We build picking cells for online-order warehouses, where bagged and boxed goods are still moved between totes by hand.
We need a six-axis robot arm with a suction tool, its hose, its stand and a rack of spare cups, to go into our existing cell frame.

1. Volume: 300 a year.
2. Goods weigh up to 2 kg. Heavier tools will follow, so the arm must carry 7 kg, tool included, centred up to 50 mm in front of a flange to ISO 9409-1-31.5-4-M5.
3. It must reach the floors of two totes, 510 x 330 x 230 mm, standing level with the stand's underside. From the arm's upright axis, their centres lie 132 mm ahead and 400 mm to the right, and 530 mm ahead and 445 mm to the right.
4. Rate: 500 picks an hour.
5. The cup must return to a place within 0.5 mm.
6. The blower gives 0.3 bar below room pressure, through 40 mm PVC pipe at the stand's rear end. An open cup must draw 100 m³/h.
7. The height of the goods is known only within 40 mm. Pressing force: 120 N at most.
8. At least three spare cups, changed without a person.
9. Dusty air and wet wiping: IP54 for the arm. No motor cables where bags can catch them.
10. When power fails, the arm must hold its load. After two weeks off, it must restart without a homing run.
11. Routine adjustment with the arm standing in its cell.
12. The stand with the arm's base, hose and plugs aside, within 550 x 340 mm. Everything but the totes: 65 kg at most.
13. The controller is ours: 200 V servo drives and one 72-way, size 16B connector.
14. Cost: 12,000 euro each without controller, and 90,000 euro for all tooling. We are a small machine builder; two fitters assemble with hand tools.

# The design

## What the totes and the 7 kg ask

The far tote's inside corner lies about 940 mm from the waist axis. I make the upper arm 420 mm and the forearm 420 mm with a 35 mm offset, on a shoulder 70 mm forward of the waist. The wrist centre then reaches 70 + 420 + 421 = 911 mm. With the tool plumb on the tote's floor, the cup reaches about 1,045 mm.

The worst load is the arm stretched level. The 7 kg then lie 841 + 92 + 50 = 983 mm from the shoulder: 7 x 9.81 x 0.983 = 67.5 N m. The arm's own weight adds about as much (estimate), so the shoulder holds 134 N m. The elbow holds 39 N m from the load and 56 in all.

## Layout choices

| Question | Chosen | Rejected, and why |
|---|---|---|
| Tool on the flange | Tube stands across the flange axis, 48 mm in front | Tube along the axis: the J6 motor blocks the way behind the flange, so the hose must turn in below it |
| Finding the goods' top | Sprung slide, 50 mm | Rigid tube: the cup's bellows alone cannot take 40 mm of error |
| Shoulder, elbow, wrist pitch | Forks: reducer in one cheek, bearing in the other | One-sided joints: the cables would need hollow reducers there too |
| Shoulder motor | Across the turret, with a belt | On the joint's axis: 94 + 164 = 258 mm from the middle plane, against 119 over the cover |
| Reducers | Strain-wave | Planetary with 5 arcmin of play: 983 x 0.00145 = 1.4 mm at the load, against 0.5 allowed |
| Links | Sand castings | Milled: the upper arm alone needs a block of 168 x 144 x 548 mm, 36 kg. Die casting: six dies would overrun the tooling money |

The waist motor stands inside the base, beside the axis, which keeps the standing parts short.

## Six axes from two motor frames

A 60 mm and a 40 mm frame serve all axes. We build the servos round bought stators, rotors, brakes and encoders. Only the shoulder has a longer stack: the 1.27 N m motor would give 1.27 x 103 x 0.76 = 99 N m there, short of 134. The 83 mm stack gives 1.91 N m, so 150 N m.

| Axis | Asked, N m | Rated / peak, N m | Overall ratio | Motor rpm at full speed |
|---|---|---|---|---|
| J1 waist | about 107 peak | 80 / 200 | 79 | 4,880 |
| J2 shoulder | 134 held | 150 / 300 | 103 | 5,340 |
| J3 elbow | 56 held | 60 / 130 | 80 | 5,470 |
| J4 roll | about 10 | 16.6 / 34 | 76 | 6,970 |
| J5 pitch | about 10 | 16.6 / 34 | 70 | 6,360 |
| J6 flange | about 8, tool tipped level | 9.4 / 18 | 50 | 8,330 |

J1 is sized by the swing between totes: 32° in 0.5 s is 8.9 rad/s², on an estimated 12 kg m². J6 turns its reducer at 8,330 rpm, so that unit runs in oil, which allows 10,000.

Belts drive J1 to J5. At J2's peak, the 24-tooth pulley (radius 19.1 mm) pulls 300 / (103 x 0.78) / 0.0191 = 195 N, of the 268 N that a 15 mm belt bears. J6 is driven directly.

Crossed rollers in each reducer carry the link, at the forks together with the idle bearing. J1's bear 580 N m of tilting, against about 150 from the stretched arm at rest.

## Links that a foundry can pour

Walls are mostly 4.5 to 6 mm, with 1.2° of draft, and each casting has one core. At J2's peak of 300 N m, the upper arm's waist, about 88 x 86 mm, sees 300,000 / 39,000 = 8 MPa. Even tripled at a hole, that is about half of what A356 bears in fatigue. Pouring and stiffness set the wall, not strength. Aluminium keeps the mass down; iron links would weigh 2.7 times as much and overload J2.

## Touching, holding and letting go

The spring pushes with 37 N when the tube is out and 76 N when it is in. With some 19 N of bush friction and 7 N of weight (estimates), the goods feel about 102 N.

The 55 mm cup seals on about 52.6 mm: 2,170 mm² x 0.03 N/mm² = 65 N. A 2 kg bag lifted at 1 g asks 39 N. Twelve magnets hold the cup with 65 N, so the robot slides it between the rack's tines and pulls away. The rack has four places, three of them filled.

A screen keeps film out of the tube. Its openings of about 300 mm² pass 0.62 x 182 m/s x 300 mm² = 122 m³/h at 20 kPa, which leaves 10 kPa for the tube and hose.

## Cables inside, hose outside

Motor cables rise through the hollow J1 reducer, pass the idle cheeks through hollow stubs, and go through the hollow J4 reducer. Clamps at J2, J3 and J5 keep movement off the plugs. At J3 and J5, cables lie in coils that open and close with the joint. The 38 mm bore hose is too thick for this. It runs behind the arm through a swivelling ring on the elbow. A thin sensor lead also stays outside, at the wrist.

## Pieces and how they are made

| Pieces | Material | Process | What it asks of the shape |
|---|---|---|---|
| Six links | A356 | Sand cast, machined, painted | Draft, one core, 1.5 mm stock |
| Side covers, elbow cap | PC-ABS | Moulded | 2.5 mm walls; one J2, J3 or J5 cover fits both cheeks |
| Motor caps | PBT-GF30 | Moulded | 2 or 2.5 mm walls |
| Motor housings, end bells | 6061 | Milled | Stator bore and bearing seat in one set-up |
| Motor shafts, pulleys, stubs | C45; 6061 | Turned | Shoulders and keys |
| Guide sleeve, cap, stop ring, hose elbow, cable clamps | PA12 | Sintered | 0.3 mm play at mating faces |
| Suction tube, plunger, coupler | 6061 | Sawn or turned, anodised | Snap-ring grooves in the tube only |
| Motor plates, pedestal top | S235 | Laser cut; the top is also drilled, reamed and tapped | Flat |
| Cup rack, hose ring | Acetal | Milled; turned | Soft against the cups and hose |

Bought: reducers made to order, motor kits, bearings, belts, cups, hose, PVC fittings, connectors and buffers.

## Building and servicing

1. Build the servos on the bench.
2. Bolt the J1 reducer to the turret and both to the base, then raise the motor into its belt from below.
3. Fit the upper arm, then the elbow: reducer first, idle stub last, so that the fork is not strained.
4. Add the forearm and wrist as one unit.
5. Thread the cables with bare contacts and click these into the plugs. Close the covers.
6. Bolt the arm to its plates, then fit the hose and tool.

Motors slide in slots to tension the belts. J1's screws are reached from below, through plugged holes in the two plates. The others lie behind covers.

## Check against the brief

| Need | Verdict |
|---|---|
| 7 kg at the flange | Met by estimate at J2: 134 of 150 N m. Not shown at J3: 56 of 60. Motor heat to be tested |
| 2 kg goods | Met for a straight lift with the 55 mm cup, while a leaking bag leaves 0.18 bar; leaks and sideways swing to be tested |
| Tote floors | Far corner met. Missed in the near part: the cup gets there only with the tool tilted, because the hose cuff meets the outlet guard and J3 folds no further. The robot must reach in there with J4 turned, so that the hand points sideways or back toward the waist and the tool hangs plumb; the room this leaves for the hose and under the upper arm has to be worked out, and is to be tested |
| 500 picks an hour; 0.5 mm | To be tested. Bush play alone lets the cup stray 0.06 + 0.14 x 230 / 134 = 0.3 mm either way, so closer bushes have to be worked out |
| 100 m³/h | 122 at the screen; whole line to be tested |
| 40 mm of height; 120 N | Height met: 50 mm. Force about 102 N by estimate when pressed slowly; the knock at speed to be tested |
| Three spare cups | Three are in the rack, but of 43 mm: 1,295 mm² x 0.03 N/mm² = 39 N, nothing in hand at 2 kg. Those for heavy goods must be 55 mm. The change by the robot to be tested |
| IP54 | Seals and gaskets fitted, but the two free tool outlets need caps; to be tested |
| No loose motor cables | Met |
| Holds without power | Met for the arm: J2's brake holds 1.91 x 103 = 197 N m, against 134. Missed for the goods: the cup lets go when the blower stops. The blower and its release valve need a battery-backed supply that lasts until the goods are taken off; its size and price have to be worked out |
| Two weeks off | 0.2 mA x 336 h = 67 mAh from a lithium cell, which isn't in the model yet; to be tested |
| Adjustment in the cell | Met, if the cell frame leaves the stand's underside open; to be asked |
| 550 x 340 mm | Met: about 490 x 300 |
| 65 kg | Met by estimate: 52.5 to 57 kg |
| ISO flange, 72-way connector, 200 V drives | Met, with 200 V motors |
| 12,000 and 90,000 euro | Not costed; quotes are needed for reducers, patterns and moulds. Castings, two motor frames and shared covers serve them |
| 300 a year, two fitters | Not shown: the hours per robot, servos included, have to be worked out |

One weak spot I can't accept: the brakes of J1 to J5 sit ahead of the belts, so they hold only while the belt does, and if J2's or J3's snaps or is slackened, the arm falls. Before release, both joints need a second brake behind the belt, under deeper covers and on the first brake's cores, as the connector has too few contacts left. The controller has to drop it when the motor's torque falls away, since the encoder ahead of the belt doesn't see the arm fall; how far the arm sinks first is to be tested. The risk assessment has to settle whether J4 and J5, which swing only the wrist, need one too. The model doesn't have these changes yet: it still lacks the second brakes with their deeper covers and control, the battery-backed supply for the blower and its release valve, the reach into the near part of the totes with J4 turned, closer bushes, 55 mm spares, outlet caps and the encoders' lithium cell with its holder.

Weak spots that I accept:

- Changing the J1 or J4 belt means drawing cables back, and the J1 motor comes out only with the arm off its plates.
- With the hose fitted, J3 stays above -130°, and J4 and J6 within half a turn.

Still open before release:

- J3 has only 7 % in hand, on an estimated weight that has to be worked out. Its motor would give 1.27 x 80 x 0.75 = 76 N m and its reducer bears 82, so its rating can be raised if the heat allows.
- Under full vacuum, the fitted spring only equals hose pull and friction. The weight of the tube and goods has to help. A firmer spring must be found within the 18 N left below 120.
- The first castings need X-raying at their thick places.
- The reducers' ratings, and the oil filling at J6, must be confirmed with their maker.

design.py (build123d, millimetres) builds the pieces and their assembly, and ends with product, the parts list, where each made piece names the folder of its shop programs. Its other words: bodies: what moves as one, the first standing still; joins: how the copies of a body hold; joints: a tree, each at 0 in the pose drawn; stops: copies that meet at the end of a range; couples: gears, screws, belts and cables; springs: their two ends; cables: drawn only; order: each copy with the way it comes from, and how far; show: about six seconds of the product at work; stands: false if it is held, hung or bolted down; mounted: what a wall, door or bench holds; yearly: how many are made in a year; spec: the ratings, loads, sizes and flows of such a product; drives: what moves each axis; tools: tool points with their payload; tolerances: datums, sizes and fits that matter, by piece. Part 1 of 5:

FILE: design.py
"""Six-axis piece-picking robot with a sliding suction tool, its hose, its pedestal top and its cup rack.

Each link is drawn in its own frame: x forward, y to the robot's left, z up, the origin on its axis.
The belts run in the right-hand cheeks (-y), the harness in the left-hand ones (+y).
"""

import math
from collections import defaultdict
from functools import cache
from types import SimpleNamespace as Sizes

from build123d import *


# ---------------------------------------------------------------- Axes
SHOULDER_HEIGHT, SHOULDER_OFFSET = 350, 70
UPPER_ARM, ELBOW_OFFSET, FOREARM, WRIST = 420, 35, 420, 92
POSE = dict(J1=-75, J2=-3, J3=30, J4=0, J5=-27, J6=0)  # from upright, with the forearm level and along +x
BASE_FRONT = -90

# ---------------------------------------------------------------- Shop standards
PITCH = {2: 0.4, 2.5: 0.45, 3: 0.5, 4: 0.7, 5: 0.8, 6: 1, 8: 1.25, 10: 1.5}
CLEARANCE = {2: 2.4, 2.5: 2.9, 3: 3.4, 4: 4.5, 5: 5.5, 6: 6.6, 8: 9, 10: 11}
TAP_DRILL = {2: 1.6, 2.5: 2.05, 3: 2.5, 4: 3.3, 5: 4.2, 6: 5, 8: 6.8, 10: 8.5}
HEAD = {2: 3.8, 2.5: 4.5, 3: 5.5, 4: 7, 5: 8.5, 6: 10, 8: 13, 10: 16}
KEY = {2: 1.5, 2.5: 2, 3: 2.5, 4: 3, 5: 4, 6: 5, 8: 6, 10: 8}
WASHER = {3: (3.2, 7, 0.5), 4: (4.3, 9, 0.8), 5: (5.3, 10, 1), 6: (6.4, 12, 1.6), 8: (8.4, 16, 1.6), 10: (10.5, 20, 2)}
BEARINGS = {"6902": (15, 28, 7), "6900": (10, 22, 6), "6800": (10, 19, 5), "686": (6, 13, 5), "6702": (15, 21, 4), "6705": (25, 32, 4), "6706": (30, 37, 4),
            "6814": (70, 90, 10), "6810": (50, 65, 7), "6707": (35, 44, 5), "6806": (30, 42, 7)}
KEYWAY = {2: (1.2, 1), 4: (2.5, 1.8)}  # DIN 6885: depth in the shaft and in the hub
SNAP_RINGS = {"SW25": (24.3, 1.75, 1.2), "SW30": (29, 2.3, 1.5), "SW45": (43.8, 2.3, 1.5), "SB42": (43.2, -2.3, 1.5)}  # groove, width outward from it, thickness
DRAFT = math.tan(math.radians(1.2))  # on the castings' walls
WALL, STOCK, PRINT = 4.5, 1.5, 12  # casting wall, machining stock, length of a core print
LEAD_IN, DRILL_POINT, JIG_POINT, REAMING, PAST_REAMER = 0.5, 140, 118, 0.2, 1
TIGHT, SNUG_JOURNAL = 0.012, 0.007  # a bearing is pressed on one ring only: into its seat, or onto the journal of a shaft that a belt or a rotor loads
SLIP, FLOAT = 0.02, 0.5  # the other ring's play, and how far it may slide
GAP = 1.5  # between links that turn on each other
GASKET, GASKET_SET = 1.5, 1.2  # as cut, and as squeezed
# Screws are set with medium threadlocker, which also seals the holes that are tapped through. Flange sealant closes the metal faces
# under base, bulkhead, stubs and reducers. Neither is drawn
# The screws of the side covers and the elbow cap go in dry, with a nylon locking patch, since threadlocker cracks PC-ABS

# ---------------------------------------------------------------- Servo motors
LARGE = Sizes(frame="Large", stack="Large", side=60, corner=6, circle=70, screw=4, pilot=50, pilot_high=3, shaft=12, shoulder=7, seat=12,
              front="6902", rear="6900", front_wall=9, housing=62, bell=9, stator=54, end_turns=6, air_gap=30.5, hub=18, tail=8, wave_gap=1.5, preload=40, lead=1.3, earth_at=23.5,
              brake=46, brake_long=20, rear_circle=40, rear_screw=3, encoder=33, encoder_long=11, encoder_circle=27, cap_wall=2.5, socket=(27, 11), socket_deep=8, lead_room=6, plug_high=9)
SMALL = Sizes(frame="Small", stack="Small", side=40, corner=4, circle=46, screw=3, pilot=30, pilot_high=2.5, shaft=8, shoulder=3.5, seat=10,
              front="6800", rear="686", front_wall=7, housing=41, bell=6, stator=35, end_turns=3.5, air_gap=19.5, hub=11.5, tail=5, wave_gap=1.2, preload=15, lead=1.05, earth_at=15,
              brake=28, brake_long=13, rear_circle=23.5, rear_screw=2, encoder=19, encoder_long=7, encoder_circle=15, cap_wall=2, socket=(19, 8), socket_deep=5, lead_room=5.5, plug_high=7)
LONG = Sizes(**{**vars(LARGE), "stack": "Long", "housing": 110, "shoulder": 13.5})  # the shoulder's: the large frame with a stack long enough to hold the payload far out, shut in the turret
SPIGOT, LEAD_HOLE, LEAD_PITCH = 2, 2.5, 4.2  # each phase has a sleeved hole of its own
WINDING = Sizes(ledge=1, axial=2, radial=1.5)  # the iron sits on a ledge, and the end turns keep so far from all metal
ENCODER = Sizes(screw=2, foot=2, pilot=0.8, hub_floor=1.5)
GRIP = Sizes(screws=[(-9, 0), (9, 0)], screw=2, foot=3, post=8, low=28.5, tie=33, high=38)  # holds the J6 cable to its motor; heights from the motor's axis
SADDLE = Sizes(wide=6, tunnel=24.5, high=28, cable=30, hood=33.5)  # the same for the J4 cable, which leaves an angled plug across the end bell
TIE = Sizes(wide=2.5, thick=0.9, bite=0.15)

# ---------------------------------------------------------------- Strain-wave units
# A size is the teeth's pitch diameter in tenths of an inch. The gear maker builds each unit to this outside, round a catalogue set of that size,
# with its output bearing and the bearings of its input shaft; bears: what that set is rated for, and its repeated peak, in N m.
# z = 0 is the flange's face on the body's side, and the body's face lies at -long.
HAT = dict(  # hollow, with the flexspline on the flange; their crossed rollers bear tilting moments of 580 and 124 N m
    J1=Sizes(size=32, ratio=50, bears=(99, 281), flange=142, thick=12, circle=132, screw=6, pilot=120, pilot_long=6, race=111, body=110, long=32, body_circle=100, body_screw=5, body_screws=12,
             tapped=10, floor=-29, spigot=90, spigot_high=2.5, hub=90, hub_high=15, collar=18, shaft=45, bore=36, shaft_from=-66, grams=3100),
    J4=Sizes(size=17, ratio=50, bears=(21, 44), flange=80, thick=5, circle=74, screw=3, pilot=67, pilot_long=4, race=60, body=60, long=25, body_circle=44, body_screw=4, body_screws=8,
             tapped=7, floor=-17.5, spigot=0, spigot_high=0, hub=50, hub_high=7.5, collar=11, shaft=25, bore=19, shaft_from=-41, grams=680))
CUP_GEAR = dict(  # with the circular spline on the flange, and the flexspline on the output; web: the link's wall under the output's screws
    J2=Sizes(size=32, ratio=80, bears=(153, 395), flange=118, thick=9, circle=109, screw=5, pilot=100, race=84, long=48, proud=1, body_circle=55, body_screw=8, body_screws=8,
             tapped=14, spigot=38, spigot_high=3, hub=70, hub_high=14, seat=12, web=8, grams=2700),
    J3=Sizes(size=25, ratio=80, bears=(82, 178), flange=92, thick=8, circle=84, screw=4, pilot=76, race=64, long=32.5, proud=1, body_circle=40, body_screw=5, body_screws=8,
             tapped=9, spigot=28, spigot_high=3, hub=54, hub_high=14, seat=8, web=6.5, grams=1200),
    J5=Sizes(size=20, ratio=50, bears=(17, 39), flange=70, thick=25, circle=63, screw=3, pilot=57, race=46, long=9.5, proud=0.5, body_circle=29, body_screw=3, body_screws=12,
             tapped=5.5, spigot=20, spigot_high=2.5, hub=55, hub_high=28.5, seat=6, web=3.5, grams=780),
    J6=Sizes(size=17, ratio=50, bears=(11, 23), flange=60, thick=20, circle=54, screw=3, pilot=48, race=38, long=9, proud=2, body_circle=13.5, body_screw=3, body_screws=6,
             tapped=6, spigot=0, spigot_high=0, hub=30, hub_high=22, grams=500))
# The wrist's units hold flat sets of 70 x 14 and 60 x 12.5. From the output's face follow its bearing, the set, and a cover with the input shaft's seal.
# That shaft has a ball bearing in the output ring, and at J5 a second one in the cover; at J6 the motor carries that end.
# rpm: the most that the input bears. J5 turns 4542; J6 turns 8333, where grease would bear only 7300, so it runs in oil.
FLAT_SET = dict(J5=Sizes(long=14, cover=8, seal=18, runs_in="grease", rpm=6500), J6=Sizes(long=12.5, cover=4.5, seal=20, runs_in="oil", rpm=10000))
INPUT = Sizes(bore=12, outer=21, wide=5, collar=14, seal=3)  # 6801 bearings, the shaft between them, and a lip seal's width
GEAR, FLANGE_SCREWS = {**HAT, **CUP_GEAR}, 8
CABLE_TUBE = dict(J1=Sizes(d=30, wall=1.5, long=85, proud=1, bearing="6706"), J4=Sizes(d=15, wall=0.75, long=151, proud=0.5, bearing="6702"))  # bonded in the output, and carried at the far end in the input shaft

# ---------------------------------------------------------------- Toothed belts
# A pulley has a key. On a solid shaft a screw and a wide washer clamp it against the shoulder; on a hollow one a snap ring keeps it there.
HTD5 = Sizes(pitch=5, cord=0.57, groove=1.6, deep=2.2, tip=0.48, back=1.7, driver=24, shaft=12, key=4, screw=4, washer=(4.3, 15, 1.2))
HTD3 = Sizes(pitch=3, cord=0.38, groove=0.95, deep=1.28, tip=0.3, back=1.2, driver=25, shaft=8, key=2, screw=3, washer=(3.2, 12, 0.8))
# teeth: of the driven pulley; face: the teeth's length; start: from the motor's flange. At peak torque J2 pulls 195 N and J1 170 N of the 268 that 15 mm bear, J3 110 of 160
BELT = dict(J1=Sizes(kind=HTD5, motor=LARGE, teeth=38, length=290, wide=15, face=15, start=8.5), J2=Sizes(kind=HTD5, motor=LONG, teeth=31, length=390, wide=15, face=15, start=15),
            J3=Sizes(kind=HTD5, motor=LARGE, teeth=24, length=415, wide=9, face=10, start=15), J4=Sizes(kind=HTD3, motor=SMALL, teeth=38, length=192, wide=6, face=7, start=10),
            J5=Sizes(kind=HTD3, motor=SMALL, teeth=35, length=360, wide=6, face=7, start=10))
RIM, FLANK, END_GAP = 1.5, 8, 0.3  # a pulley's flange, the flare of its grooves, and the gap between a shaft's end and the washer


def centres(joint):
    """Between the two pulleys of that joint's belt."""
    kind, teeth = BELT[joint].kind, BELT[joint].teeth
    b = BELT[joint].length - kind.pitch * (teeth + kind.driver) / 2
    return (b + math.sqrt(b * b - 8 * (kind.pitch * (teeth - kind.driver) / math.pi) ** 2 / 4)) / 4


def driven_span(joint):
    """Where the driven pulley lies, from the motor's flange. Its flange is on the far side, half a millimetre or more beyond the belt's width from the driver's."""
    b = BELT[joint]
    low = b.start + max(b.wide + 0.5 - b.face, 0)
    return low, low + b.face + RIM


def polar(r, degrees, about=(0, 0)):
    return about[0] + r * math.cos(math.radians(degrees)), about[1] + r * math.sin(math.radians(degrees))


def circle_of(d, count, start=None, about=(0, 0)):
    """A bolt circle, straddling the axes unless start says otherwise."""
    return [polar(d / 2, (180 / count if start is None else start) + 360 * k / count, about) for k in range(count)]


def four(u, v, about=(0, 0)):
    return [(about[0] + a * u, about[1] + b * v) for a, b in ((1, 1), (-1, 1), (-1, -1), (1, -1))]


def oblong(wide, high, r, at=(0, 0)):
    return [(u, v, r) for u, v in four(wide / 2 - r, high / 2 - r, at)]


# ---------------------------------------------------------------- Base; its front is -y
BASE = Sizes(r_low=80, r_high=84, high=160, deck=141, seat=148, dish=150, foot=(170, 190, 14), bolts=four(70, 80), motor_z=110, way=66, dowels=[(76, -40), (-76, 40)], earth=(40, 94),
             front=78, box_wide=108, box_back=132, box_high=150, vent_z=143, fixture=circle_of(130, 2, 0),  # rear box, deck, dowels and the plugged holes that hold it on the mill
             panel=(86, 114), panel_z=79, window=(60, 88), panel_thick=3)
SILL = Sizes(y=106, high=5)  # the rear box's floor, where the box overhangs the adapter plate; it carries the sealing face across
PANEL_SCREWS = [(u, v) for u in (-37, 37) for v in (-51, 0, 51)]
INLET = Sizes(panel=5, flange=(43, 113), cutout=(35, 82), screws=four(16, 51.5), inside=12, earth=(25, -25))  # a size 16B bulkhead connector
BOARD = Sizes(wide=52, high=80, thick=1.6, screws=four(21.5, 35.5), standoff=8, holder=[(-10, 24.2), (-22, -22.25)], rivet=2.6)
# Every cable in the base has a service loop, so that either panel can be drawn off and held aside while it is wired
# The harness passes the J1 motor in two lanes, and curls round under the cable tube; each cable of the bundle has a tier of its own
BASE_LOOP = Sizes(lane=45, start=82, front=-42, x=34, r=21, low=48, pitch=7, tiers=(0, 4, 2, 1, 5, 3))
MOTOR_LOOP = Sizes(y=102, z=100, r=20, inlet=65)  # the J1 motor's own cable stands in a loop behind that motor
BACKUP_LOOP = Sizes(high=42, low=24, r=18, bend=11, plug=(-9, -BASE.front + 13, 52))  # the backup board's lead lies under the harness
EARTH_LOOP = Sizes(low=85, y=50, r=8)  # the base's earth lead lies over it

# ---------------------------------------------------------------- Stops and zeros
# J1 to J3 meet urethane buffers 0.7 degrees past each end of their range, with 2 mm and more before metal meets metal.
STOP = Sizes(screw=8, sleeve=19, pin=10, pin_long=20, pin_sleeve=18, pin_high=10, stretch=0.5)
WAIST_STOP = Sizes(r=96, boss=20, lug=12, lug_reach=102, lug_top=174)  # a screw's head behind the turret, and the lug that it meets
ELBOW_STOPS = [polar(66, angle) for angle in (-84.1, -125.6)]  # two pins in the right cheek, about the J3 axis
ZERO = Sizes(d=2.5, deep=2.5, angle=135)  # at each axis's zero two such holes lie in line across its seam, for a two-pin gauge

# ---------------------------------------------------------------- The three forks
# Outlines are circles (x, z, r) about the joint's axis. gap: half the fork's opening, land: the cover's seat.
# floor is the reducer's seat
# lift: the right cheek is so much thicker than the left, for its reducer's length, and its motor stands on posts as high
J2_BELT_ANGLE = -123
J2_MOTOR = polar(centres("J2"), J2_BELT_ANGLE)
J3_MOTOR = (0, -centres("J3"))
J5_MOTOR = (-centres("J5"), 0)


def along_cheek(ends, inset, stations):
    """Screw places in pairs along both straight edges of a two-circle cheek, at shares of its length."""
    (ax, az, ar), (bx, bz, br) = ends
    way = math.degrees(math.atan2(bz - az, bx - ax))
    spread = math.degrees(math.acos((ar - br) / math.hypot(bx - ax, bz - az)))
    return [polar(ar + (br - ar) * t - inset, way + side * spread, (ax + (bx - ax) * t, az + (bz - az) * t)) for t in stations for side in (1, -1)]


TURRET_LOBE = polar(120, J2_BELT_ANGLE)
TURRET_CHEEK = [(0, 0, 72), (*TURRET_LOBE, 64)]
WRIST_CHEEK = [(0, 0, 42), (-137, 0, 42)]
FORK = dict(
    J2=Sizes(cheek=TURRET_CHEEK, gap=72, floor=80, land=107, lift=0, cover=11, edge=8, screw=4, rim=5, boss=5.5, bearing="6814", stub=112, stub_circle=101, stub_bore=58, stub_thick=5,
             screws=[*along_cheek(TURRET_CHEEK, 8, (0.15, 0.7)), *(polar(64, J2_BELT_ANGLE + 180 + a) for a in (-22, 22)), *(polar(56, J2_BELT_ANGLE + a, TURRET_LOBE) for a in (-42, 42))]),
    J3=Sizes(cheek=[(0, 0, 56), (-15, -156, 36), (15, -156, 36)], gap=57, floor=65, land=84, lift=0, cover=10.5, edge=8, screw=4, rim=5, boss=5, bearing="6810", stub=86, stub_circle=77, stub_bore=42, stub_thick=4,
             screws=[(0, 50.3), (0, -185.5), *((side * x, z) for x, z in ((49.7, 8), (47.3, -60), (45.3, -128)) for side in (1, -1))]),
    J5=Sizes(cheek=WRIST_CHEEK, gap=30.5, floor=35.5, land=47, lift=19, cover=9.5, edge=6, screw=3, rim=4.5, boss=3.5, bearing="6707", stub=62, stub_circle=55, stub_bore=30, stub_thick=4,
             screws=[*(polar(37.9, a) for a in (-55, 55)), *along_cheek(WRIST_CHEEK, 4.3, (0.29, 0.67)), *(polar(37.5, 180 + a, (-137, 0)) for a in (-50, 50))]))
BELT_ANGLE = dict(J2=J2_BELT_ANGLE, J3=-90, J5=180)  # the harness comes to each stub from the same side
HARNESS = dict(J2=(6, 0), J3=(6, 1), J4=(5, 2), J5=(5, 3), J6=(5, 4), tool=(3, 5))  # diameter and place in the bundle
CABLE_CLAMP = dict(J2=Sizes(at=(37.5, 0), high=14, screw=25, cables=["J3", "J4", "J5", "J6", "tool"]), J3=Sizes(at=(31, 0), high=10.5, screw=20, cables=["J4", "J5", "J6", "tool"]),
                   J5=Sizes(at=(48, -18), high=8.5, screw=16, cables=["J6"]))  # the first two on their stubs, the third on the cheek's floor
TURRET_RUN = Sizes(z=208.5, bend=18, slant=45, angle=50, level=95, bank=0.55)  # the harness runs under the J2 motor, turns up behind its cap, and slants past its plug in a banked row
CLAMP_BAR = Sizes(long=9, pitch=6.5, squeeze=0.3, screw=3)
WRIST_LOOP = Sizes(r=22, high=52.3)  # the J6 cable lies round the J5 axis like a clock spring: 1.6 turns, whose radius goes from 18 to 28 over the range
# Inside the elbow the J4 cable is coiled round the other three, from the stub down to its motor, with 440 mm between clamp and grip.
# The coil takes J3's turn by bending: its radius goes from 21 to 33 over the range. Angles and x are the elbow's
ELBOW_LOOP = Sizes(r=31, x=-4, high=42.5, low=31.3, start=-20, end=530, apex=9)
COVER_WALL, COVER_SEAT = 2.5, 3.5
DIMPLES = dict(J5=[(-63, 26), (-57, -22), (-76, -28)])  # in the cover's face

# Motor plates, x along the belt toward the reducer
PLATE = dict(J1=Sizes(motor=LARGE, thick=4, twist=0, slots=four(9, 39)),
             J2=Sizes(motor=LONG, thick=4, twist=-J2_BELT_ANGLE, slots=[(-2, 45), (-2, -45), (54, 0)]),
             J3=Sizes(motor=LARGE, thick=4, twist=0, slots=[(-4, 38), (-4, -38), (42, 0)]),
             J5=Sizes(motor=SMALL, thick=3, twist=0, slots=[(31, 14), (31, -14), (-27, 0)]))
SLOT = 2  # a motor slides so far to slacken its belt
MOTOR_POST = 8

# ---------------------------------------------------------------- Turret; its gap, scoop and drain are about the J2 axis
DRUM = Sizes(r=84, top=256, floor=8, cable_hole=58)
TURRET_GAP = [(-165, -82.7, 6), (-48, -60.6, 8), (-27.5, -71.5, 2.5), (-33.2, -95, 4), (95, -95, 6), (95, 90, 6), (-165, 90, 6)]  # its first and third sides meet the J2 buffers
TURRET_SCOOP = [(-24, -85, 4), (-24, -100, 4), (40, -117, 4), (40, -85, 4)]
TURRET_LUG = Sizes(x=44, wide=17, z=176, high=13, reach=93)
TURRET_DRAIN = Sizes(y=8, z=-87, screw=4)

# ---------------------------------------------------------------- Upper arm
WAIST = Sizes(half=43, edge=6.5, outline=[(-44, 20, 10), (58, 20, 10), (52, 52, 30), (44, 106, 8), (46, 200, 300), (50, 272, 60), (50, 322, 8), (-46, 322, 8)])
ARM_GAP = [(-72, 335, 6), (-15, 311.5, 30), (31, 312, 8), (48, 279, 20), (72, 242, 6), (72, 492, 6), (-72, 492, 6)]
J3_RANGE = (-213, 70)
NECK_RELIEF = [(46, 60), (46, 79), (36, 90), (36, 170)]  # radius and place along the forearm, folded back to the end of its range
BARREL_RIBS = [Sizes(angle=47.5, r=76.5, wide=14, y=(-51, 10)), Sizes(angle=127, r=73.5, wide=13, y=(-60, 2))]  # from upright; the first carries the forward stop
SHOULDER_STOP_Y = -43
BUFFER, SHOULDER_BUFFER = Sizes(d=12, high=4, floor=1.5, screw=4), Sizes(d=24, high=6, floor=1, screw=5, z=112)  # at the wrist, and on the arm's back
BUFFER_RIBS = Sizes(deep=15, thick=4, apart=15)  # inside the arm's back; they carry the shoulder buffer's load to both side walls
ARM_DRAIN = Sizes(angle=-55, y=55, pad=11, screw=5)  # under the left cheek
ARM_LUG = [(-40, 60, 4), (2, 60, 4), (2, 89, 4), (-40, 89, 4)]

# ---------------------------------------------------------------- Elbow housing, about the J3 axis
ELBOW = Sizes(half=42, edge=10, nose=70, nose_r=44.5, back=-52, pad=74, pad_x=-24, wall_x=33, seat_x=41, lug=oblong(29, 22, 4, (55.5, 4)),
              outline=[(-52 - STOCK, -50, 12), (-20, -63, 50), (45, -58, 55), (60, 20, 20), (40, 72, 30), (-52 - STOCK, 72, 12)])
BULKHEAD = Sizes(wide=80, low=-44, high=66, corner=14, thick=6, window=(58, 94), window_z=13, screws=four(34.5, 36, (0, 11)), keepers=[(34.5, 0), (-34.5, 0)], dowels=[(34.5, 24), (-34.5, 24)],
                 cable_hole=(-23.5, 16), grommet=13.5)
BULKHEAD_SLOT = Sizes(wide=4.05, long=5)  # the bulkhead takes its second dowel in a slot that points at the first
ELBOW_CAP = Sizes(deep=37.5, high=43, edge=10)
RING_FOOT = Sizes(long=50, wide=76, thick=8, screws=four(17, 29), post=20, play=0.5, keeper=3)
HOSE_RING = Sizes(d=102, band=28, lip=90, bore=78, long=42, rib=108, rib_long=12, z=148, seat=49.5, neck=22, spare=(90, 0, -90))  # the seat of its post

# ---------------------------------------------------------------- Forearm and wrist
NECK = Sizes(start=71, collar=41, r=30, flare_from=180, flare_to=256, half_y=35, half_z=40, end=296)
FOREARM_GAP = [(-82, 58, 4), (-55, 12, 14), (-55, -12, 14), (-82, -58, 4), (52, -58, 4), (52, 58, 4)]
GUARD = Sizes(x=263, long=66, wide=60, high=30, wall=4, bar=5, pad=43, screws=four(24, 21), outlets=[(12, -12), (12, 12), (-10, 0)])
HAND = Sizes(r=39, nose_r=32, face=46, pocket=43, back=-28, plate=5, dowels=[(0, 27), (0, -27)], reamed=(3, 3.1))  # the plate has play on its second dowel
TOOL_FLANGE = Sizes(thick=12, pilot=40, pilot_long=5, recess=20, recess_deep=9, circle=31.5, screw=5, dowel=5)  # ISO 9409-1-31.5-4-M5; 6 of the recess are free above the screws
DRIVE_PIN = Sizes(d=4, long=8, at=(0, -TOOL_FLANGE.circle / 2))  # between the flange and its reducer
PIN_POSITION = 0.025  # the zone for the pilots and pin holes of the flange and of the tool's bracket

# ---------------------------------------------------------------- Suction tool, about the flange; its tube stands at TOOL_X
TOOL_X, STROKE = 48, 50
BRACKET = Sizes(spigot=4, play=0.03, half=24, deep=28, back=12, channel=34, bolts=[(20, 2), (20, -31)], sensor_z=-46, outline=[(0, 0, 24), (-4, -38, 20), (0, -61, 12), (4, -38, 20)])
SLEEVE = Sizes(d=46, bore=40, low=-94, high=19, cap=49, cap_top=43, bush_low=-91, bush_top=-65, stop=-60, key=8, spring_top=29.5, screws=circle_of(44.6, 3, 0))
TUBE = Sizes(d=30, bore=26, low=-272, high=80, shroud=36, collar=41, band_z=-215, ground=29.94)
# The stop ring lies between the plunger's shoulder and a snap ring, and two dogs key it to the plunger. Under it a urethane sleeve of 350 N/mm
# lands on the lower bush: 250 N from 0.5 m/s, which is 6 MPa in the snap ring's groove and 1.5 MPa on the nylon
STOP_RING = Sizes(high=6, dog=3, seat=1.5, buffer=38.5)
PRINTED_PLAY = 0.3  # across, wherever a printed face takes another piece
SPRING = Sizes(d=35, wire=2.2, coils=7.5, free=128)  # 37 N fitted and 76 N pushed in, against up to 18 N from the vacuum in the hose and 19 N of friction in the bushes
SWIVEL = Sizes(d=50, neck=46, low=57, bend_z=86, bend=26, angle=58, leg=10, bearing_z=60.5, seal_z=74)
COUPLER = Sizes(top=-252, face=-277, d=45, nose=28, nose_long=7, relief=0.3, seal=(25, 1.5), seal_floor=25.4, seal_z=4.5, magnets=circle_of(36, 12), magnet=(5, 3))  # the magnets pull 65 N
ADAPTER = Sizes(d=37, flange=40, pole=1.5, neck=33, groove=(4, 10.5), long=19, stem=26, stem_long=7, barb=0.8, cup_neck=4.5, bore=22, lead_in=(0.4, 1.5))
CUP, SPARE_CUP = Sizes(bellows=50, lip=55), Sizes(bellows=39, lip=43)
HOSE = Sizes(d=42, bore=38, cuff=44, cuff_long=26, band=10)  # smooth, without its wire helix

# ---------------------------------------------------------------- Pedestal, hose clamp, rack and totes, about the J1 axis
RAIL = Sizes(side=50, wall=6, y=110)  # the frame under the rails belongs to the cell
TOP = Sizes(left=-320, right=150, half=135, thick=10, spare=[(-267, -55), (-267, -122), (-134, 80), (-134, -55), (-134, -122)], bolts_x=(-298, -200, 135))
ADAPTER_PLATE = Sizes(wide=236, long=224, thick=20, bolts=four(103, 97), dowel=6, dowel_long=35, dowel_proud=7)  # two dowels go from the base through it into the top
DOWEL_SLOT = Sizes(wide=6.05, long=8)  # the base takes the second dowel in a slot that points at the first
MOUNT = RAIL.side + TOP.thick + ADAPTER_PLATE.thick  # the base's mounting face above the floor
CLAMP = Sizes(x=-298, y=62, z=59, wide=62, long=76, high=30, pipe=40, socket=50, bolts=four(31, 8), plate=3, yaw=30)
STAND = Sizes(thick=5, high=108, front=-38, back=43, foot=38, gusset=(12, 56, 34, 22), toe=4, screws=[(24, -20), (24, 14)])  # the bent upright that carries the clamp
RACK = Sizes(x=418, y=215, shelf_z=311, shelf=(372, 56, 6), post=40, span=330, pitch=56, places=4, empty=2, long=236, deep=100, fork=5.5, lead_in=2, seat=0.8, high=20, reach=62, screws=[(-90, 6), (90, 6)])
TOTE = Sizes(wide=330, long=510, high=230, wall=3, taper=16, rib=4, at=[(132, -400), (530, -445)])


# ================================================================ Modelling helpers
cuts = []  # the machined features, in the order in which they are modelled


def outline(circles, inset=0):
    """A closed wire that runs anticlockwise round circles (u, v, r) and along their tangents; a negative r is a hollow corner."""
    rounds = [(Vector(u, v), r - inset) for u, v, r in circles]
    if len(rounds) == 1:
        return Wire.make_circle(rounds[0][1], Plane(rounds[0][0]))
    normals = [math.atan2((b - a).Y, (b - a).X) - math.acos((ra - rb) / (b - a).length) for (a, ra), (b, rb) in zip(rounds, rounds[1:] + rounds[:1])]
    on = lambda k, t: rounds[k][0] + Vector(math.cos(t), math.sin(t)) * rounds[k][1]
    edges = []
    for k, (_, r) in enumerate(rounds):
        sweep = (normals[k] - normals[k - 1]) % math.tau - (math.tau if r < 0 else 0)
        edges.append(Edge.make_three_point_arc(*(on(k, normals[k - 1] + sweep * t) for t in (0, 0.5, 1))))
        edges.append(Edge.make_line(on(k, normals[k]), on((k + 1) % len(rounds), normals[k])))
    return Wire(edges)


def corners(points):
    """The circles that round an anticlockwise polygon's corners (u, v, r)."""
    circles = []
    for k, (u, v, r) in enumerate(points):
        back, on = ((Vector(*points[j % len(points)][:2]) - Vector(u, v)).normalized() for j in (k - 1, k + 1))
        centre = Vector(u, v) + (back + on).normalized() * (r / math.sin(math.radians(back.get_angle(on)) / 2))
        circles.append((centre.X, centre.Y, math.copysign(r, on.cross(back).Z)))
    return circles


def shifted(circles, du, dv):
    return [(u + du, v + dv, r) for u, v, r in circles]


def prism(circles, low, high, plane=Plane.XY, inset=0):
    return Solid.extrude(plane.offset(low) * Face(outline(circles, inset)), plane.z_dir * (high - low))


def tapered(circles, levels, plane=Plane.XZ):
    """A solid through levels (height over the plane, inset). Over Plane.XZ, height runs along -y."""
    return Solid.make_loft([plane.offset(h) * outline(circles, inset) for h, inset in levels], ruled=True)


def drafted(circles, half, inset=0, edge=0, plane=Plane.XZ):
    """The outline drawn both ways from the parting plane, with draft and rounded edges."""
    solid = tapered(circles, [(-half, inset + half * DRAFT), (0, inset), (half, inset + half * DRAFT)], plane)
    ends = [e for e in solid.edges() if abs(abs(plane.to_local_coords(e.center()).Z) - half) < 1e-4]
    return solid.fillet(edge, ends) if edge else solid


def cross_rib(circles, half, plane=Plane.XZ):
    """Metal that runs across a core: thinnest at the parting, so that the core leaves its box."""
    return tapered(circles, [(-half, -half * DRAFT), (0, 0), (half, -half * DRAFT)], plane)


def cored(circles, side, floor, mouth, inset=0, plane=Plane.XZ):
    """The core of a pocket that opens toward y = side, with its print beyond the mouth."""
    levels = [(floor, inset + (mouth - floor) * DRAFT), (mouth + 1, inset), (mouth + PRINT, inset + 1)]
    return tapered(circles, [(-side * h, i) for h, i in levels], plane)


def broken(points):
    """A polygon's points (r, z), with those that carry a third number chamfered by it."""
    out = []
    for k, p in enumerate(points):
        here = Vector(*p[:2])
        ways = [(Vector(*points[j % len(points)][:2]) - here).normalized() for j in (k - 1, k + 1)]
        out += [tuple(here + way * p[2])[:2] for way in ways] if len(p) > 2 else [tuple(p)]
    return out


def round_body(points, plane=Plane.XY):
    """The section (r, z) turned about the plane's normal."""
    section = Face(Wire.make_polygon([plane.from_local_coords((r, 0, z)) for r, z in broken(points)]))
    return Solid.revolve(section, 360, Axis(plane.origin, plane.z_dir))


def ring(d, bore, low, high, plane=Plane.XY):
    return round_body([(bore / 2, low), (d / 2, low), (d / 2, high), (bore / 2, high)], plane)


def block(x0, x1, y0, y1, z0, z1):
    return Solid.make_box(x1 - x0, y1 - y0, z1 - z0, Plane((x0, y0, z0)))


def at(plane, point):
    return plane.shift_origin(plane.from_local_coords(point))


def cut(*solids):
    add(list(solids), mode=Mode.SUBTRACT)


def cheek_plane(side, y, origin=(0, 0)):
    """Looks at the face y = side * y from outside; u is x."""
    return Plane((origin[0], side * y, origin[1]), x_dir=(1, 0, 0), z_dir=(0, side, 0))


def seen(side, points):
    """Points (x, z, ...) as that cheek_plane sees them."""
    return [(p[0], -side * p[1], *p[2:]) for p in (points if side < 0 else points[::-1])]


def top(z):
    return Plane.XY.offset(z)


def underside(z):
    return Plane((0, 0, z), x_dir=(1, 0, 0), z_dir=(0, 0, -1))


def front(x, z=0):
    """Looks at the face at x from +x; u is y, v is z."""
    return Plane((x, 0, z), x_dir=(0, 1, 0), z_dir=(1, 0, 0))


def rear(x, z=0):
    return Plane((x, 0, z), x_dir=(0, -1, 0), z_dir=(-1, 0, 0))


def radial(r, degrees, y, about=(0, 0), lean=0):
    """Looks inward at a barrel that lies along y; with lean, squarely at its drafted face."""
    (x, z), (u, v) = polar(r, degrees, about), polar(1, degrees)
    return Plane((x, y, z), x_dir=(-lean * u, 1, -lean * v), z_dir=(u, lean, v))


def upright(r, degrees, z):
    """Looks inward at a drum that stands along z."""
    return Plane((*polar(r, degrees), z), x_dir=(0, 0, 1), z_dir=(*polar(1, degrees), 0))


# Machined features. The plane lies on the face that they enter, with its normal toward the tool.
def turned(points):
    cuts.append(Sizes(kind="turned", section=broken(points), arcs=[]))
    revolve(Plane.XZ * Face(Wire.make_polygon(broken(points))), Axis.Z)


def turned_round(points):
    """The section (r, z, radius) runs anticlockwise, and every corner is rounded."""
    wire, flat = outline(corners(points)), lambda p: (round(p.X, 4), round(p.Y, 4))
    arcs = [(flat(e @ 0), flat(e @ 1), flat(e.arc_center)) for e in wire.edges().filter_by(GeomType.CIRCLE)]
    cuts.append(Sizes(kind="turned", section=[flat(e @ 0) for e in wire.order_edges()], arcs=arcs))
    revolve(Plane.XZ * Face(wire), Axis.Z)


def milled(circles, low, high):
    cuts.append(Sizes(kind="outline", circles=circles, low=low, high=high))
    extrude(top(low) * Face(outline(circles)), high - low, dir=(0, 0, 1))


def faced(plane, circles, name, above=STOCK + 3, rim=0):
    """Takes the stock off inside the outline; with rim, only so wide a land stands there."""
    cuts.append(Sizes(kind="face", plane=plane, circles=circles, above=above, rim=rim, name=name))
    cut(prism(circles, 0, above, plane))


def recess(plane, d, depth, name, fit=False, above=0, cored=0, lead_in=True):
    """A round pocket; a fit is H7 and has a lead-in. cored: the hole that is there already."""
    cuts.append(Sizes(kind="recess", plane=plane, d=d, depth=depth, fit=fit, above=above, cored=cored, lead_in=lead_in, name=name))
    mouth = [(d / 2, -LEAD_IN), (d / 2 + LEAD_IN, 0)] if fit and lead_in else [(d / 2, above)]
    cut(round_body([(0, -depth), (d / 2, -depth), *mouth, (0, mouth[-1][1])], plane))


def pilot(plane, d, high, clear, name):
    """Leaves a round spigot standing, and clears the face about it out to a diameter."""
    cuts.append(Sizes(kind="pilot", plane=plane, d=d, depth=high, clear=clear, name=name))
    cut(round_body([(d / 2, -high), (clear / 2, -high), (clear / 2, 0), (d / 2 - 0.3, 0), (d / 2, -0.3)], plane))


def pocket(plane, circles, depth, name):
    cuts.append(Sizes(kind="pocket", plane=plane, circles=circles, depth=depth, name=name))
    cut(prism(circles, -depth, 0, plane))


def drill_body(d, depth, plane, point=DRILL_POINT):
    return round_body([(0, -depth - d / 2 / math.tan(math.radians(point / 2))), (d / 2, -depth), (d / 2, 0), (0, 0)], plane)


def drilled(plane, points, d, depth, through=True, reamed=False, flat=False, point=DRILL_POINT):
    cuts.append(Sizes(kind="drill", plane=plane, points=points, d=d, depth=depth, through=through, reamed=reamed, flat=flat))
    cut(*(drill_body(d, depth, at(plane, p), 180 if through or flat or reamed else point) for p in points))
    if reamed and not through:
        cut(*(drill_body(d - REAMING, depth + PAST_REAMER, at(plane, p)) for p in points))


def zero_hole(plane):
    drilled(plane.offset(0.5), [(0, 0)], ZERO.d, ZERO.deep + 0.5, through=False, point=JIG_POINT)


def keyseat(r, key, low, high):
    """In a shaft along z, toward +x."""
    return front(r), [(0, low + key / 2, key / 2), (0, high - key / 2, key / 2)], KEYWAY[key][0]


def bevel(plane, half, size, name):
    """Breaks the edge that runs along the plane's u, with the metal toward +v."""
    cuts.append(Sizes(kind="bevel", plane=plane, half=half, size=size, name=name))
    cut(Solid.extrude(Face(Wire.make_polygon([plane.from_local_coords((-half, v, z)) for v, z in ((-1, -size - 1), (size + 1, 1), (-1, 1))])), plane.x_dir * 2 * half))


def tapped(plane, points, size, depth, through=False, fine=None):
    """A blind thread is drilled two pitches deeper."""
    drill = depth + (not through) * 2 * PITCH[size]
    cuts.append(Sizes(kind="tap", plane=plane, points=points, d=size, pitch=fine or PITCH[size], depth=depth, drill=drill, through=through))
    cut(*(drill_body(size, depth, at(plane, p), 180) for p in points))
    if not through:
        cut(*(drill_body(TAP_DRILL[size], drill, at(plane, p)) for p in points))


def counterbored(plane, points, size, depth, sunk):
    drilled(plane, points, CLEARANCE[size], depth)
    drilled(plane, points, HEAD[size] + (0.5 if size < 4 else 1), sunk, through=False, flat=True)


def holes(plane, points, d, depth):
    """Holes that are printed, laser-cut or come with a bought part."""
    cut(*(drill_body(d, depth, at(plane, p), 180) for p in points))


def blend(solid, r):
    """Adds a body to the piece, with a fillet where they meet."""
    add(solid)
    fillet(edges(Select.NEW), r)


def poured(casting):
    body, core = casting
    add(body)
    cut(core)


# ================================================================ Link castings: each gives its body, with stock, and its sand core
def cover_land(joint, side):
    return FORK[joint].land + FORK[joint].lift * (side < 0)


def plate_screws(joint):
    """Where a motor plate's screws lie, about the joint's axis."""
    return [turn((u - centres(joint), v), BELT_ANGLE[joint] + 180) for u, v in PLATE[joint].slots]


def fork_core(joint, origin, motor_window, cable_window):
    """Both cheeks' pockets, less the cover screws' bosses and the motor's posts, with the openings through their floors."""
    f, g = FORK[joint], GEAR[joint]
    cheek = shifted(f.cheek, *origin)
    parts = []
    for side, window, bore in ((-1, motor_window, g.pilot), (1, cable_window, BEARINGS[f.bearing][1] + 1)):
        mouth, lift = cover_land(joint, side) + STOCK, cover_land(joint, side) - f.land
        bosses = [tapered([(x + origin[0], z + origin[1], f.boss)], [(-side * (f.floor - 1), -0.7 - lift * DRAFT), (-side * (mouth + PRINT + 1), 0.1)]) for x, z in f.screws]
        if lift:
            bosses += [tapered([(x + origin[0], z + origin[1], MOTOR_POST / 2)], [(f.floor, -(lift + STOCK) * DRAFT), (f.floor + lift + STOCK, 0)]) for x, z in plate_screws(joint)]
        parts.append(cored(cheek, side, f.floor + STOCK, mouth, f.rim + (f.land + STOCK) * DRAFT).cut(*bosses))
        for opening, start in ((shifted(window, *origin), f.gap - 6), ([(*origin, bore / 2 - 2)], f.gap - 1)):
            parts.append(tapered(opening, [(-side * start, 0.3), (-side * (f.floor + STOCK + 1), 0)]))
    return parts


def machine_fork(joint, origin, motor):
    f, g, plate, belt_angle = FORK[joint], GEAR[joint], PLATE[joint], BELT_ANGLE[joint]
    for side, bore, flange, circle, count in ((-1, g.pilot, g.flange, g.circle, FLANGE_SCREWS), (1, BEARINGS[f.bearing][1] + 1, f.stub, f.stub_circle, 4)):
        land, floor = cheek_plane(side, cover_land(joint, side), origin), cheek_plane(side, f.floor, origin)
        faced(land, seen(side, [(x, z, r + 1) for x, z, r in f.cheek]), "cover land", rim=2 * f.boss + 5)
        recess(floor.offset(STOCK), flange + 0.6, STOCK, "flange seat", above=cover_land(joint, side) - f.floor - STOCK, cored=bore - 4)
        recess(floor, bore, f.floor - f.gap, "pilot bore", fit=True, cored=bore - 5)
        tapped(floor, circle_of(circle, count), g.screw, f.floor - f.gap, through=True)
        tapped(land, seen(side, f.screws), f.screw, 2 * f.screw + 1)
    floor = cheek_plane(-1, f.floor + f.lift, origin)
    faced(floor, [(*turn((u, v), belt_angle + 180, motor), r + 1.5) for u, v, r in plate_outline(joint)], "motor plate seat", above=f.land - f.floor)
    tapped(floor, plate_screws(joint), plate.motor.screw, f.floor - f.gap + 1, through=not f.lift)
    zero_hole(radial(f.cheek[0][2] - f.gap * DRAFT, zero_angle(joint), (f.gap + f.floor + 1) / 2, origin))


def zero_angle(joint):
    return -80 if joint == "J5" else ZERO.angle


def turn(point, degrees, about=(0, 0)):
    return polar(math.hypot(*point), math.degrees(math.atan2(point[1], point[0])) + degrees, about)


def plate_outline(joint):
    p = PLATE[joint]
    lobes = [(*q, p.motor.screw + 1.5) for q in circle_of(p.motor.circle, 4, 45 + p.twist)] + [(u - SLOT / 2 + 0.25, v, p.motor.screw + 2.5) for u, v in p.slots]
    lobes.sort(key=lambda c: math.atan2(c[1], c[0]))
    convex = lambda a, b, c: (b[0] - a[0]) * (c[1] - b[1]) - (b[1] - a[1]) * (c[0] - b[0]) > 50
    return [c for k, c in enumerate(lobes) if convex(lobes[k - 1], c, lobes[(k + 1) % len(lobes)])]


def motor_window(motor, centre):
    return oblong(motor.side + 5, motor.side + 5, motor.corner + 1, centre)


def bearing_relief(name):
    """The bore behind a bearing's seat, which leaves its inner ring free."""
    bore, outer, _ = BEARINGS[name]
    return outer - 0.4 * (outer - bore)


def hub_core(joint, r, half):
    """The room in a barrel that a fork holds: a well for the reducer on one side, a bearing boss on the other."""
    f, g = FORK[joint], GEAR[joint]
    _, outer, wide = BEARINGS[f.bearing]
    seat = f.floor - g.long
    inside = drafted([(0, 0, r)], half - 6, WALL, 4)
    bosses = [tapered([(0, 0, g.pilot / 2 + 5)], [(seat - g.web - STOCK, 0), (half, -1)]), tapered([(0, 0, outer / 2 + 5)], [(-half, -0.5), (wide + 3 - half, 0)])]
    openings = [cored([(0, 0, g.pilot / 2 - 1)], -1, seat + STOCK, half + STOCK), cored([(0, 0, bearing_relief(f.bearing) / 2 - 1.6)], 1, half - wide - 6, half + STOCK),
                tapered([(0, 0, g.spigot / 2 - 1.6)], [(seat - g.web - STOCK - 1, 0.3), (seat + STOCK + 1, 0)])]
    return inside, bosses, openings


def machine_hub(joint, r, nose=0):
    f, g = FORK[joint], GEAR[joint]
    _, outer, wide = BEARINGS[f.bearing]
    half, seat, relief = f.gap - GAP, f.floor - g.long, bearing_relief(f.bearing)
    for side in (-1, 1):
        faced(cheek_plane(side, half), [(0, 0, r + 3), (nose, 0, 20)] if nose else [(0, 0, r + 3)], "hub face")
    recess(cheek_plane(-1, half), g.pilot + 2, half - seat, "well for the reducer", cored=(g.spigot - 4) * (not nose))
    recess(cheek_plane(-1, seat), g.spigot, g.web + STOCK, "output's pilot", fit=True, cored=(g.spigot - 4) * (not nose))
    drilled(cheek_plane(-1, seat), circle_of(g.body_circle, g.body_screws), CLEARANCE[g.body_screw], g.web + STOCK + 1)
    recess(cheek_plane(1, half), relief, wide + 3.5, "way for the screws", cored=relief - 5)
    recess(cheek_plane(1, half), outer - TIGHT, wide, "bearing seat", fit=True, cored=relief)
    recess(cheek_plane(1, g.web + 2 - seat), g.body_circle + HEAD[g.body_screw] + 1.5, 2, "screw seat", above=1.5, cored=g.spigot)
    zero_hole(radial(r - half * DRAFT, zero_angle(joint), half - 3.2))


LEDGE = BASE.motor_z + PLATE["J1"].thick
LEDGE_Y = centres("J1") + 9
TENSION_SCREWS = [(v, centres("J1") - u) for u, v in PLATE["J1"].slots]  # a long key reaches them through the plates under the base

@cache
def base_casting():
    b, across = BASE, Plane.YZ  # parted at x = 0
    low, high = -STOCK, b.high + STOCK
    with BuildPart() as body:
        add(round_body([(0, low - 3), (b.r_low, low - 3), (b.r_low, 30), (b.r_high, 140), (b.r_high, high + 5), (0, high + 5)]))
        add(drafted(corners([(-b.foot[1] / 2 - 1, low - 4, 3), (b.foot[1] / 2 + 1, low - 4, 3), (b.foot[1] / 2 + 1, b.foot[2] + 3, 3), (-b.foot[1] / 2 - 1, b.foot[2] + 3, 3)]), b.foot[0] / 2, plane=across))
        add(drafted(corners([(20, low - 3.5, 3), (b.box_back + 2.5, low - 3.5, 3), (b.box_back + 2.5, b.box_high, 6), (20, b.box_high, 6)]), b.box_wide / 2, plane=across))
        add(drafted(oblong(30, b.panel[1] + 3, 4, (-b.front + 12.5, b.panel_z)), b.panel[0] / 2 + 1, plane=across))
        add(drafted(oblong(24, 8, 2, (12 - b.foot[1] / 2, b.panel_z + b.panel[1] / 2 - 4)), b.panel[0] / 2 - 3, plane=across))  # a ledge for the jaws, milled off with the land
        add(tapered([(0, b.vent_z, 11)], [(-b.r_high - 5 - STOCK, 1), (-b.r_low + 4, -1)], across))
        add(drafted(oblong(WAIST_STOP.boss + 8, 16, 2, (WAIST_STOP.r - 4, high - 8)), WAIST_STOP.boss / 2, plane=across))
        add(drafted(oblong(300, high - low + 4.5, 5, (0, (high + low + 1.5) / 2)), 100, plane=across), mode=Mode.INTERSECT)
    with BuildPart() as core:
        add(round_body([(0, -20), (b.r_low - 6, -20), (b.r_low - 5, 30), (b.r_high - 5.5, b.deck - STOCK, 4), (0, b.deck - STOCK)]))
        cut(block(-90, 90, -100, -b.front + 10, 3, b.high))
        add(drafted(corners([(20, -19, 4), (b.box_back - 9, -19, 4), (b.box_back - 9, b.deck - STOCK + 0.5, 4), (20, b.deck - STOCK + 0.5, 4)]), b.box_wide / 2 - WALL, plane=across))
        cut(cross_rib(corners([(SILL.y, -2 * PRINT, 3), (b.box_back, -2 * PRINT, 3), (b.box_back, SILL.high, 3), (SILL.y, SILL.high, 3)]), b.box_wide / 2, across))
        for y in (-b.front - 4, b.box_back + 2):
            add(drafted(oblong(38, b.window[1] + 1, 4, (y, b.panel_z)), b.window[0] / 2, plane=across))
        add(round_body([(0, b.deck - 3), (b.way / 2 - 2, b.deck - 3), (b.way / 2 - 2, b.dish + STOCK), (b.r_high - 6.5, b.dish + STOCK, 2), (b.r_high - 6, high), (b.r_high + 3, high), (b.r_high + 3, high + PRINT + 6), (0, high + PRINT + 6)]))
        add(drafted(oblong(300, high - low + 2 * PRINT + 4, 5, (0, (high + low) / 2)), 100, plane=across), mode=Mode.INTERSECT)
        cut(*(prism(oblong(20, 50, 5, (side * 42, LEDGE_Y)), LEDGE - STOCK, b.deck) for side in (1, -1)))
    return body.part, core.part


def make_base():
    b, g = BASE, GEAR["J1"]
    with BuildPart() as base:
        poured(base_casting())
        faced(underside(0), oblong(b.foot[0] + 8, 2 * b.box_back + 10, 2), "mounting face")
        first, second = (Vector(x, -y) for x, y in b.dowels)
        along, deep = (second - first).normalized() * (DOWEL_SLOT.long - DOWEL_SLOT.wide) / 2, ADAPTER_PLATE.dowel_proud + 1
        drilled(underside(0), [(first.X, first.Y)], ADAPTER_PLATE.dowel, deep, through=False, reamed=True)
        pocket(underside(0), [(end.X, end.Y, DOWEL_SLOT.wide / 2) for end in (second - along, second + along)], deep, "slot for the second dowel")
        drilled(underside(b.deck - 2), circle_of(g.body_circle, g.body_screws), HEAD[g.body_screw] + 1.5, 2, through=False, flat=True)
        faced(underside(LEDGE), oblong(96, 56, 11, (0, -LEDGE_Y)), "ledges", above=3)
        tapped(underside(LEDGE), [(x, -y) for x, y in (*TENSION_SCREWS, b.earth)], 4, 9.5)
        faced(top(b.high), oblong(36, 40, 2, (0, WAIST_STOP.r)), "boss for the stop")
        faced(top(b.high), [(0, 0, b.r_high + 2)], "rim", rim=10)
        tapped(top(b.high), [(0, WAIST_STOP.r)], STOP.screw, 14)
        zero_hole(upright(b.r_high, BASE_FRONT + ZERO.angle, b.high - 5))
        recess(top(b.dish + 2), 2 * b.r_high - 18, 2, "deck", cored=b.way - 4)
        recess(top(b.dish), g.body + 2, b.dish - b.seat, "reducer seat", cored=b.way - 4)
        recess(top(b.seat), g.spigot, g.spigot_high + 0.5, "reducer's pilot", fit=True, cored=b.way - 4)
        recess(top(b.seat), b.way, b.seat - b.deck + 2, "way for the pulley", cored=b.way - 4)
        drilled(top(b.seat), circle_of(g.body_circle, g.body_screws), CLEARANCE[g.body_screw], b.seat - b.deck)
        drilled(top(b.dish + 2), b.fixture, CLEARANCE[6], b.dish - b.deck + 4)
        drilled(top(b.foot[2] + 3), b.bolts, 22, 3, through=False, flat=True)
        drilled(underside(0), b.bolts, CLEARANCE[10], b.foot[2])
        for side, y in ((-1, b.front), (1, b.box_back)):
            face = cheek_plane(side, y, (0, b.panel_z))
            faced(face, oblong(b.box_wide + 24, b.panel[1] + 6, 10) if side < 0 else oblong(b.box_wide + 24, 2 * b.panel_z + 22, 10), "panel land", above=b.foot[1] / 2 - b.front + 1)
            tapped(face, PANEL_SCREWS, 4, 7)
        faced(rear(-b.r_high - 5, b.vent_z), [(0, 0, 13)], "purge boss")
        tapped(rear(-b.r_high - 5, b.vent_z), [(0, 0)], 8, 8)
        drilled(rear(-b.r_high - 5 + 10, b.vent_z), [(0, 0)], 6, b.r_high - 31)  # purge air
    return base.part


J2_AT = (SHOULDER_OFFSET, SHOULDER_HEIGHT)
TURRET_SEAT = BASE.seat + GEAR["J1"].long + GEAR["J1"].thick


@cache
def turret_casting():
    f, lug, stop = FORK["J2"], TURRET_LUG, WAIST_STOP
    cheek, gap, softer, scoop = (shifted(c, *J2_AT) for c in (f.cheek, corners(TURRET_GAP), corners([(x, z, max(r, WALL + 1.5)) for x, z, r in TURRET_GAP]), corners(TURRET_SCOOP)))
    low, floor = BASE.high + GAP - STOCK, TURRET_SEAT + DRUM.floor + STOCK
    with BuildPart() as body:
        add(round_body([(0, low - 2), (DRUM.r, low - 2), (DRUM.r, DRUM.top, 14), (0, DRUM.top)]))
        blend(drafted(cheek, f.land + STOCK), 4)
        add(drafted(oblong(400, 300, 5, (0, low - 2 + 150)), 120), mode=Mode.INTERSECT)
        add(drafted(oblong(lug.wide + 3, lug.high + 3, 4, (lug.x, lug.z + 1)), lug.reach))
        add(drafted(corners([(DRUM.r - 5, low + STOCK + 0.5, 1), (stop.lug_reach, low + STOCK + 0.5, 2), (stop.lug_reach, stop.lug_top, 4), (DRUM.r - 5, stop.lug_top + 8, 1)]), stop.lug / 2))
    with BuildPart() as core:
        add(drafted(cheek, f.gap + 0.5, WALL + 0.5))
        add(round_body([(0, floor - 5), (DRUM.r - 9, floor - 5), (DRUM.r - 6, floor + 8), (DRUM.r - 6, DRUM.top - 5, 12), (0, DRUM.top - 5)]))
        cut(drafted(softer, f.gap + 5, -WALL), drafted(scoop, WAIST.half + 4 + WALL, -WALL), block(-200, 200, -200, 200, 0, floor))
        skirt = round_body([(0, low - PRINT - 4), (DRUM.r - 6, low - PRINT - 4), (DRUM.r - 6, TURRET_SEAT - STOCK, 3), (DRUM.cable_hole / 2, TURRET_SEAT - STOCK), (DRUM.cable_hole / 2, floor + 1), (0, floor + 1)])
        add(skirt & drafted(oblong(300, 200, 5, (0, low - PRINT - 3 + 100)), 100))
        add([drafted(gap, f.gap), drafted(scoop, WAIST.half + 4, edge=2)])
        add(fork_core("J2", J2_AT, motor_window(LARGE, J2_MOTOR), oblong(70, 74, 22, (J2_MOTOR[0], J2_MOTOR[1] - 4))))
    return body.part, core.part


def on_side(points, k, z):
    """The point at height z on the side of a polygon that starts at its corner k, and the way into an anticlockwise polygon there."""
    a, b = Vector(*points[k][:2]), Vector(*points[(k + 1) % len(points)][:2])
    return a + (b - a) * ((z - a.Y) / (b - a).Y), Vector(-(b - a).Y, (b - a).X).normalized()


def wall_plane(points, k, z, y, way, about=(0, 0)):
    """Looks at that side of a drafted outline, from inside it (way 1) or outside it (-1)."""
    p, inward = on_side(points, k, z)
    p += inward * abs(y) * DRAFT
    return Plane((about[0] + p.X, y, about[1] + p.Y), x_dir=(0, 1, 0), z_dir=(way * inward.X, 0, way * inward.Y))


TURRET_DRAIN_SEAT = wall_plane(TURRET_GAP, 2, TURRET_DRAIN.z, TURRET_DRAIN.y, 1, J2_AT)


def make_turret():
    g = GEAR["J1"]
    with BuildPart() as turret:
        poured(turret_casting())
        machine_fork("J2", J2_AT, J2_MOTOR)
        faced(underside(BASE.high + GAP), [(0, 0, DRUM.r + 2)], "skirt", rim=10)
        recess(underside(TURRET_SEAT - 2), g.flange + 2, 2, "reducer seat", cored=DRUM.cable_hole)
        recess(underside(TURRET_SEAT), g.hub, g.hub_high - g.thick + 0.5, "pilot bore", fit=True, cored=DRUM.cable_hole)
        tapped(underside(TURRET_SEAT), circle_of(g.circle, FLANGE_SCREWS), g.screw, DRUM.floor + STOCK, through=True)
        tapped(TURRET_DRAIN_SEAT.offset(0.5), [(0, 0)], TURRET_DRAIN.screw, WALL + 1, through=True)
        zero_hole(upright(DRUM.r, ZERO.angle, BASE.high + GAP + 5))
    return turret.part


J3_AT = (0, UPPER_ARM)
SHOULDER_STOP_SEAT = radial(BARREL_RIBS[0].r + SHOULDER_STOP_Y * DRAFT, 90 - BARREL_RIBS[0].angle, SHOULDER_STOP_Y, lean=-DRAFT)
SHOULDER_BUFFER_SEAT = wall_plane(WAIST.outline, -1, SHOULDER_BUFFER.z, 0, -1)
ARM_LOBE = shifted(FORK["J3"].cheek, *J3_AT)[2]
ARM_DRAIN_SEAT = radial(ARM_LOBE[2] + 2 - ARM_DRAIN.y * DRAFT, ARM_DRAIN.angle, ARM_DRAIN.y, ARM_LOBE[:2], DRAFT)


def rib(inner, outer, wide, degrees, ys, about=(0, 0)):
    """Runs along a barrel from one y to another, drafted from the parting."""
    shape = [(*turn((u, v), degrees, about), r) for u, v, r in oblong(outer - inner, wide, 2.5, ((inner + outer) / 2, 0))]
    return tapered(shape, [(-y, abs(y) * DRAFT) for y in sorted({*ys, *[0] * (ys[0] < 0 < ys[1])}, reverse=True)])


def neck_relief(wall):
    folded = Plane(Pos(0, 0, UPPER_ARM) * Rot(0, J3_RANGE[0], 0) * Location(front(0, ELBOW_OFFSET)))
    return round_body([(0, NECK_RELIEF[0][1]), *((r + wall, x) for r, x in NECK_RELIEF), (0, NECK_RELIEF[-1][1])], folded)
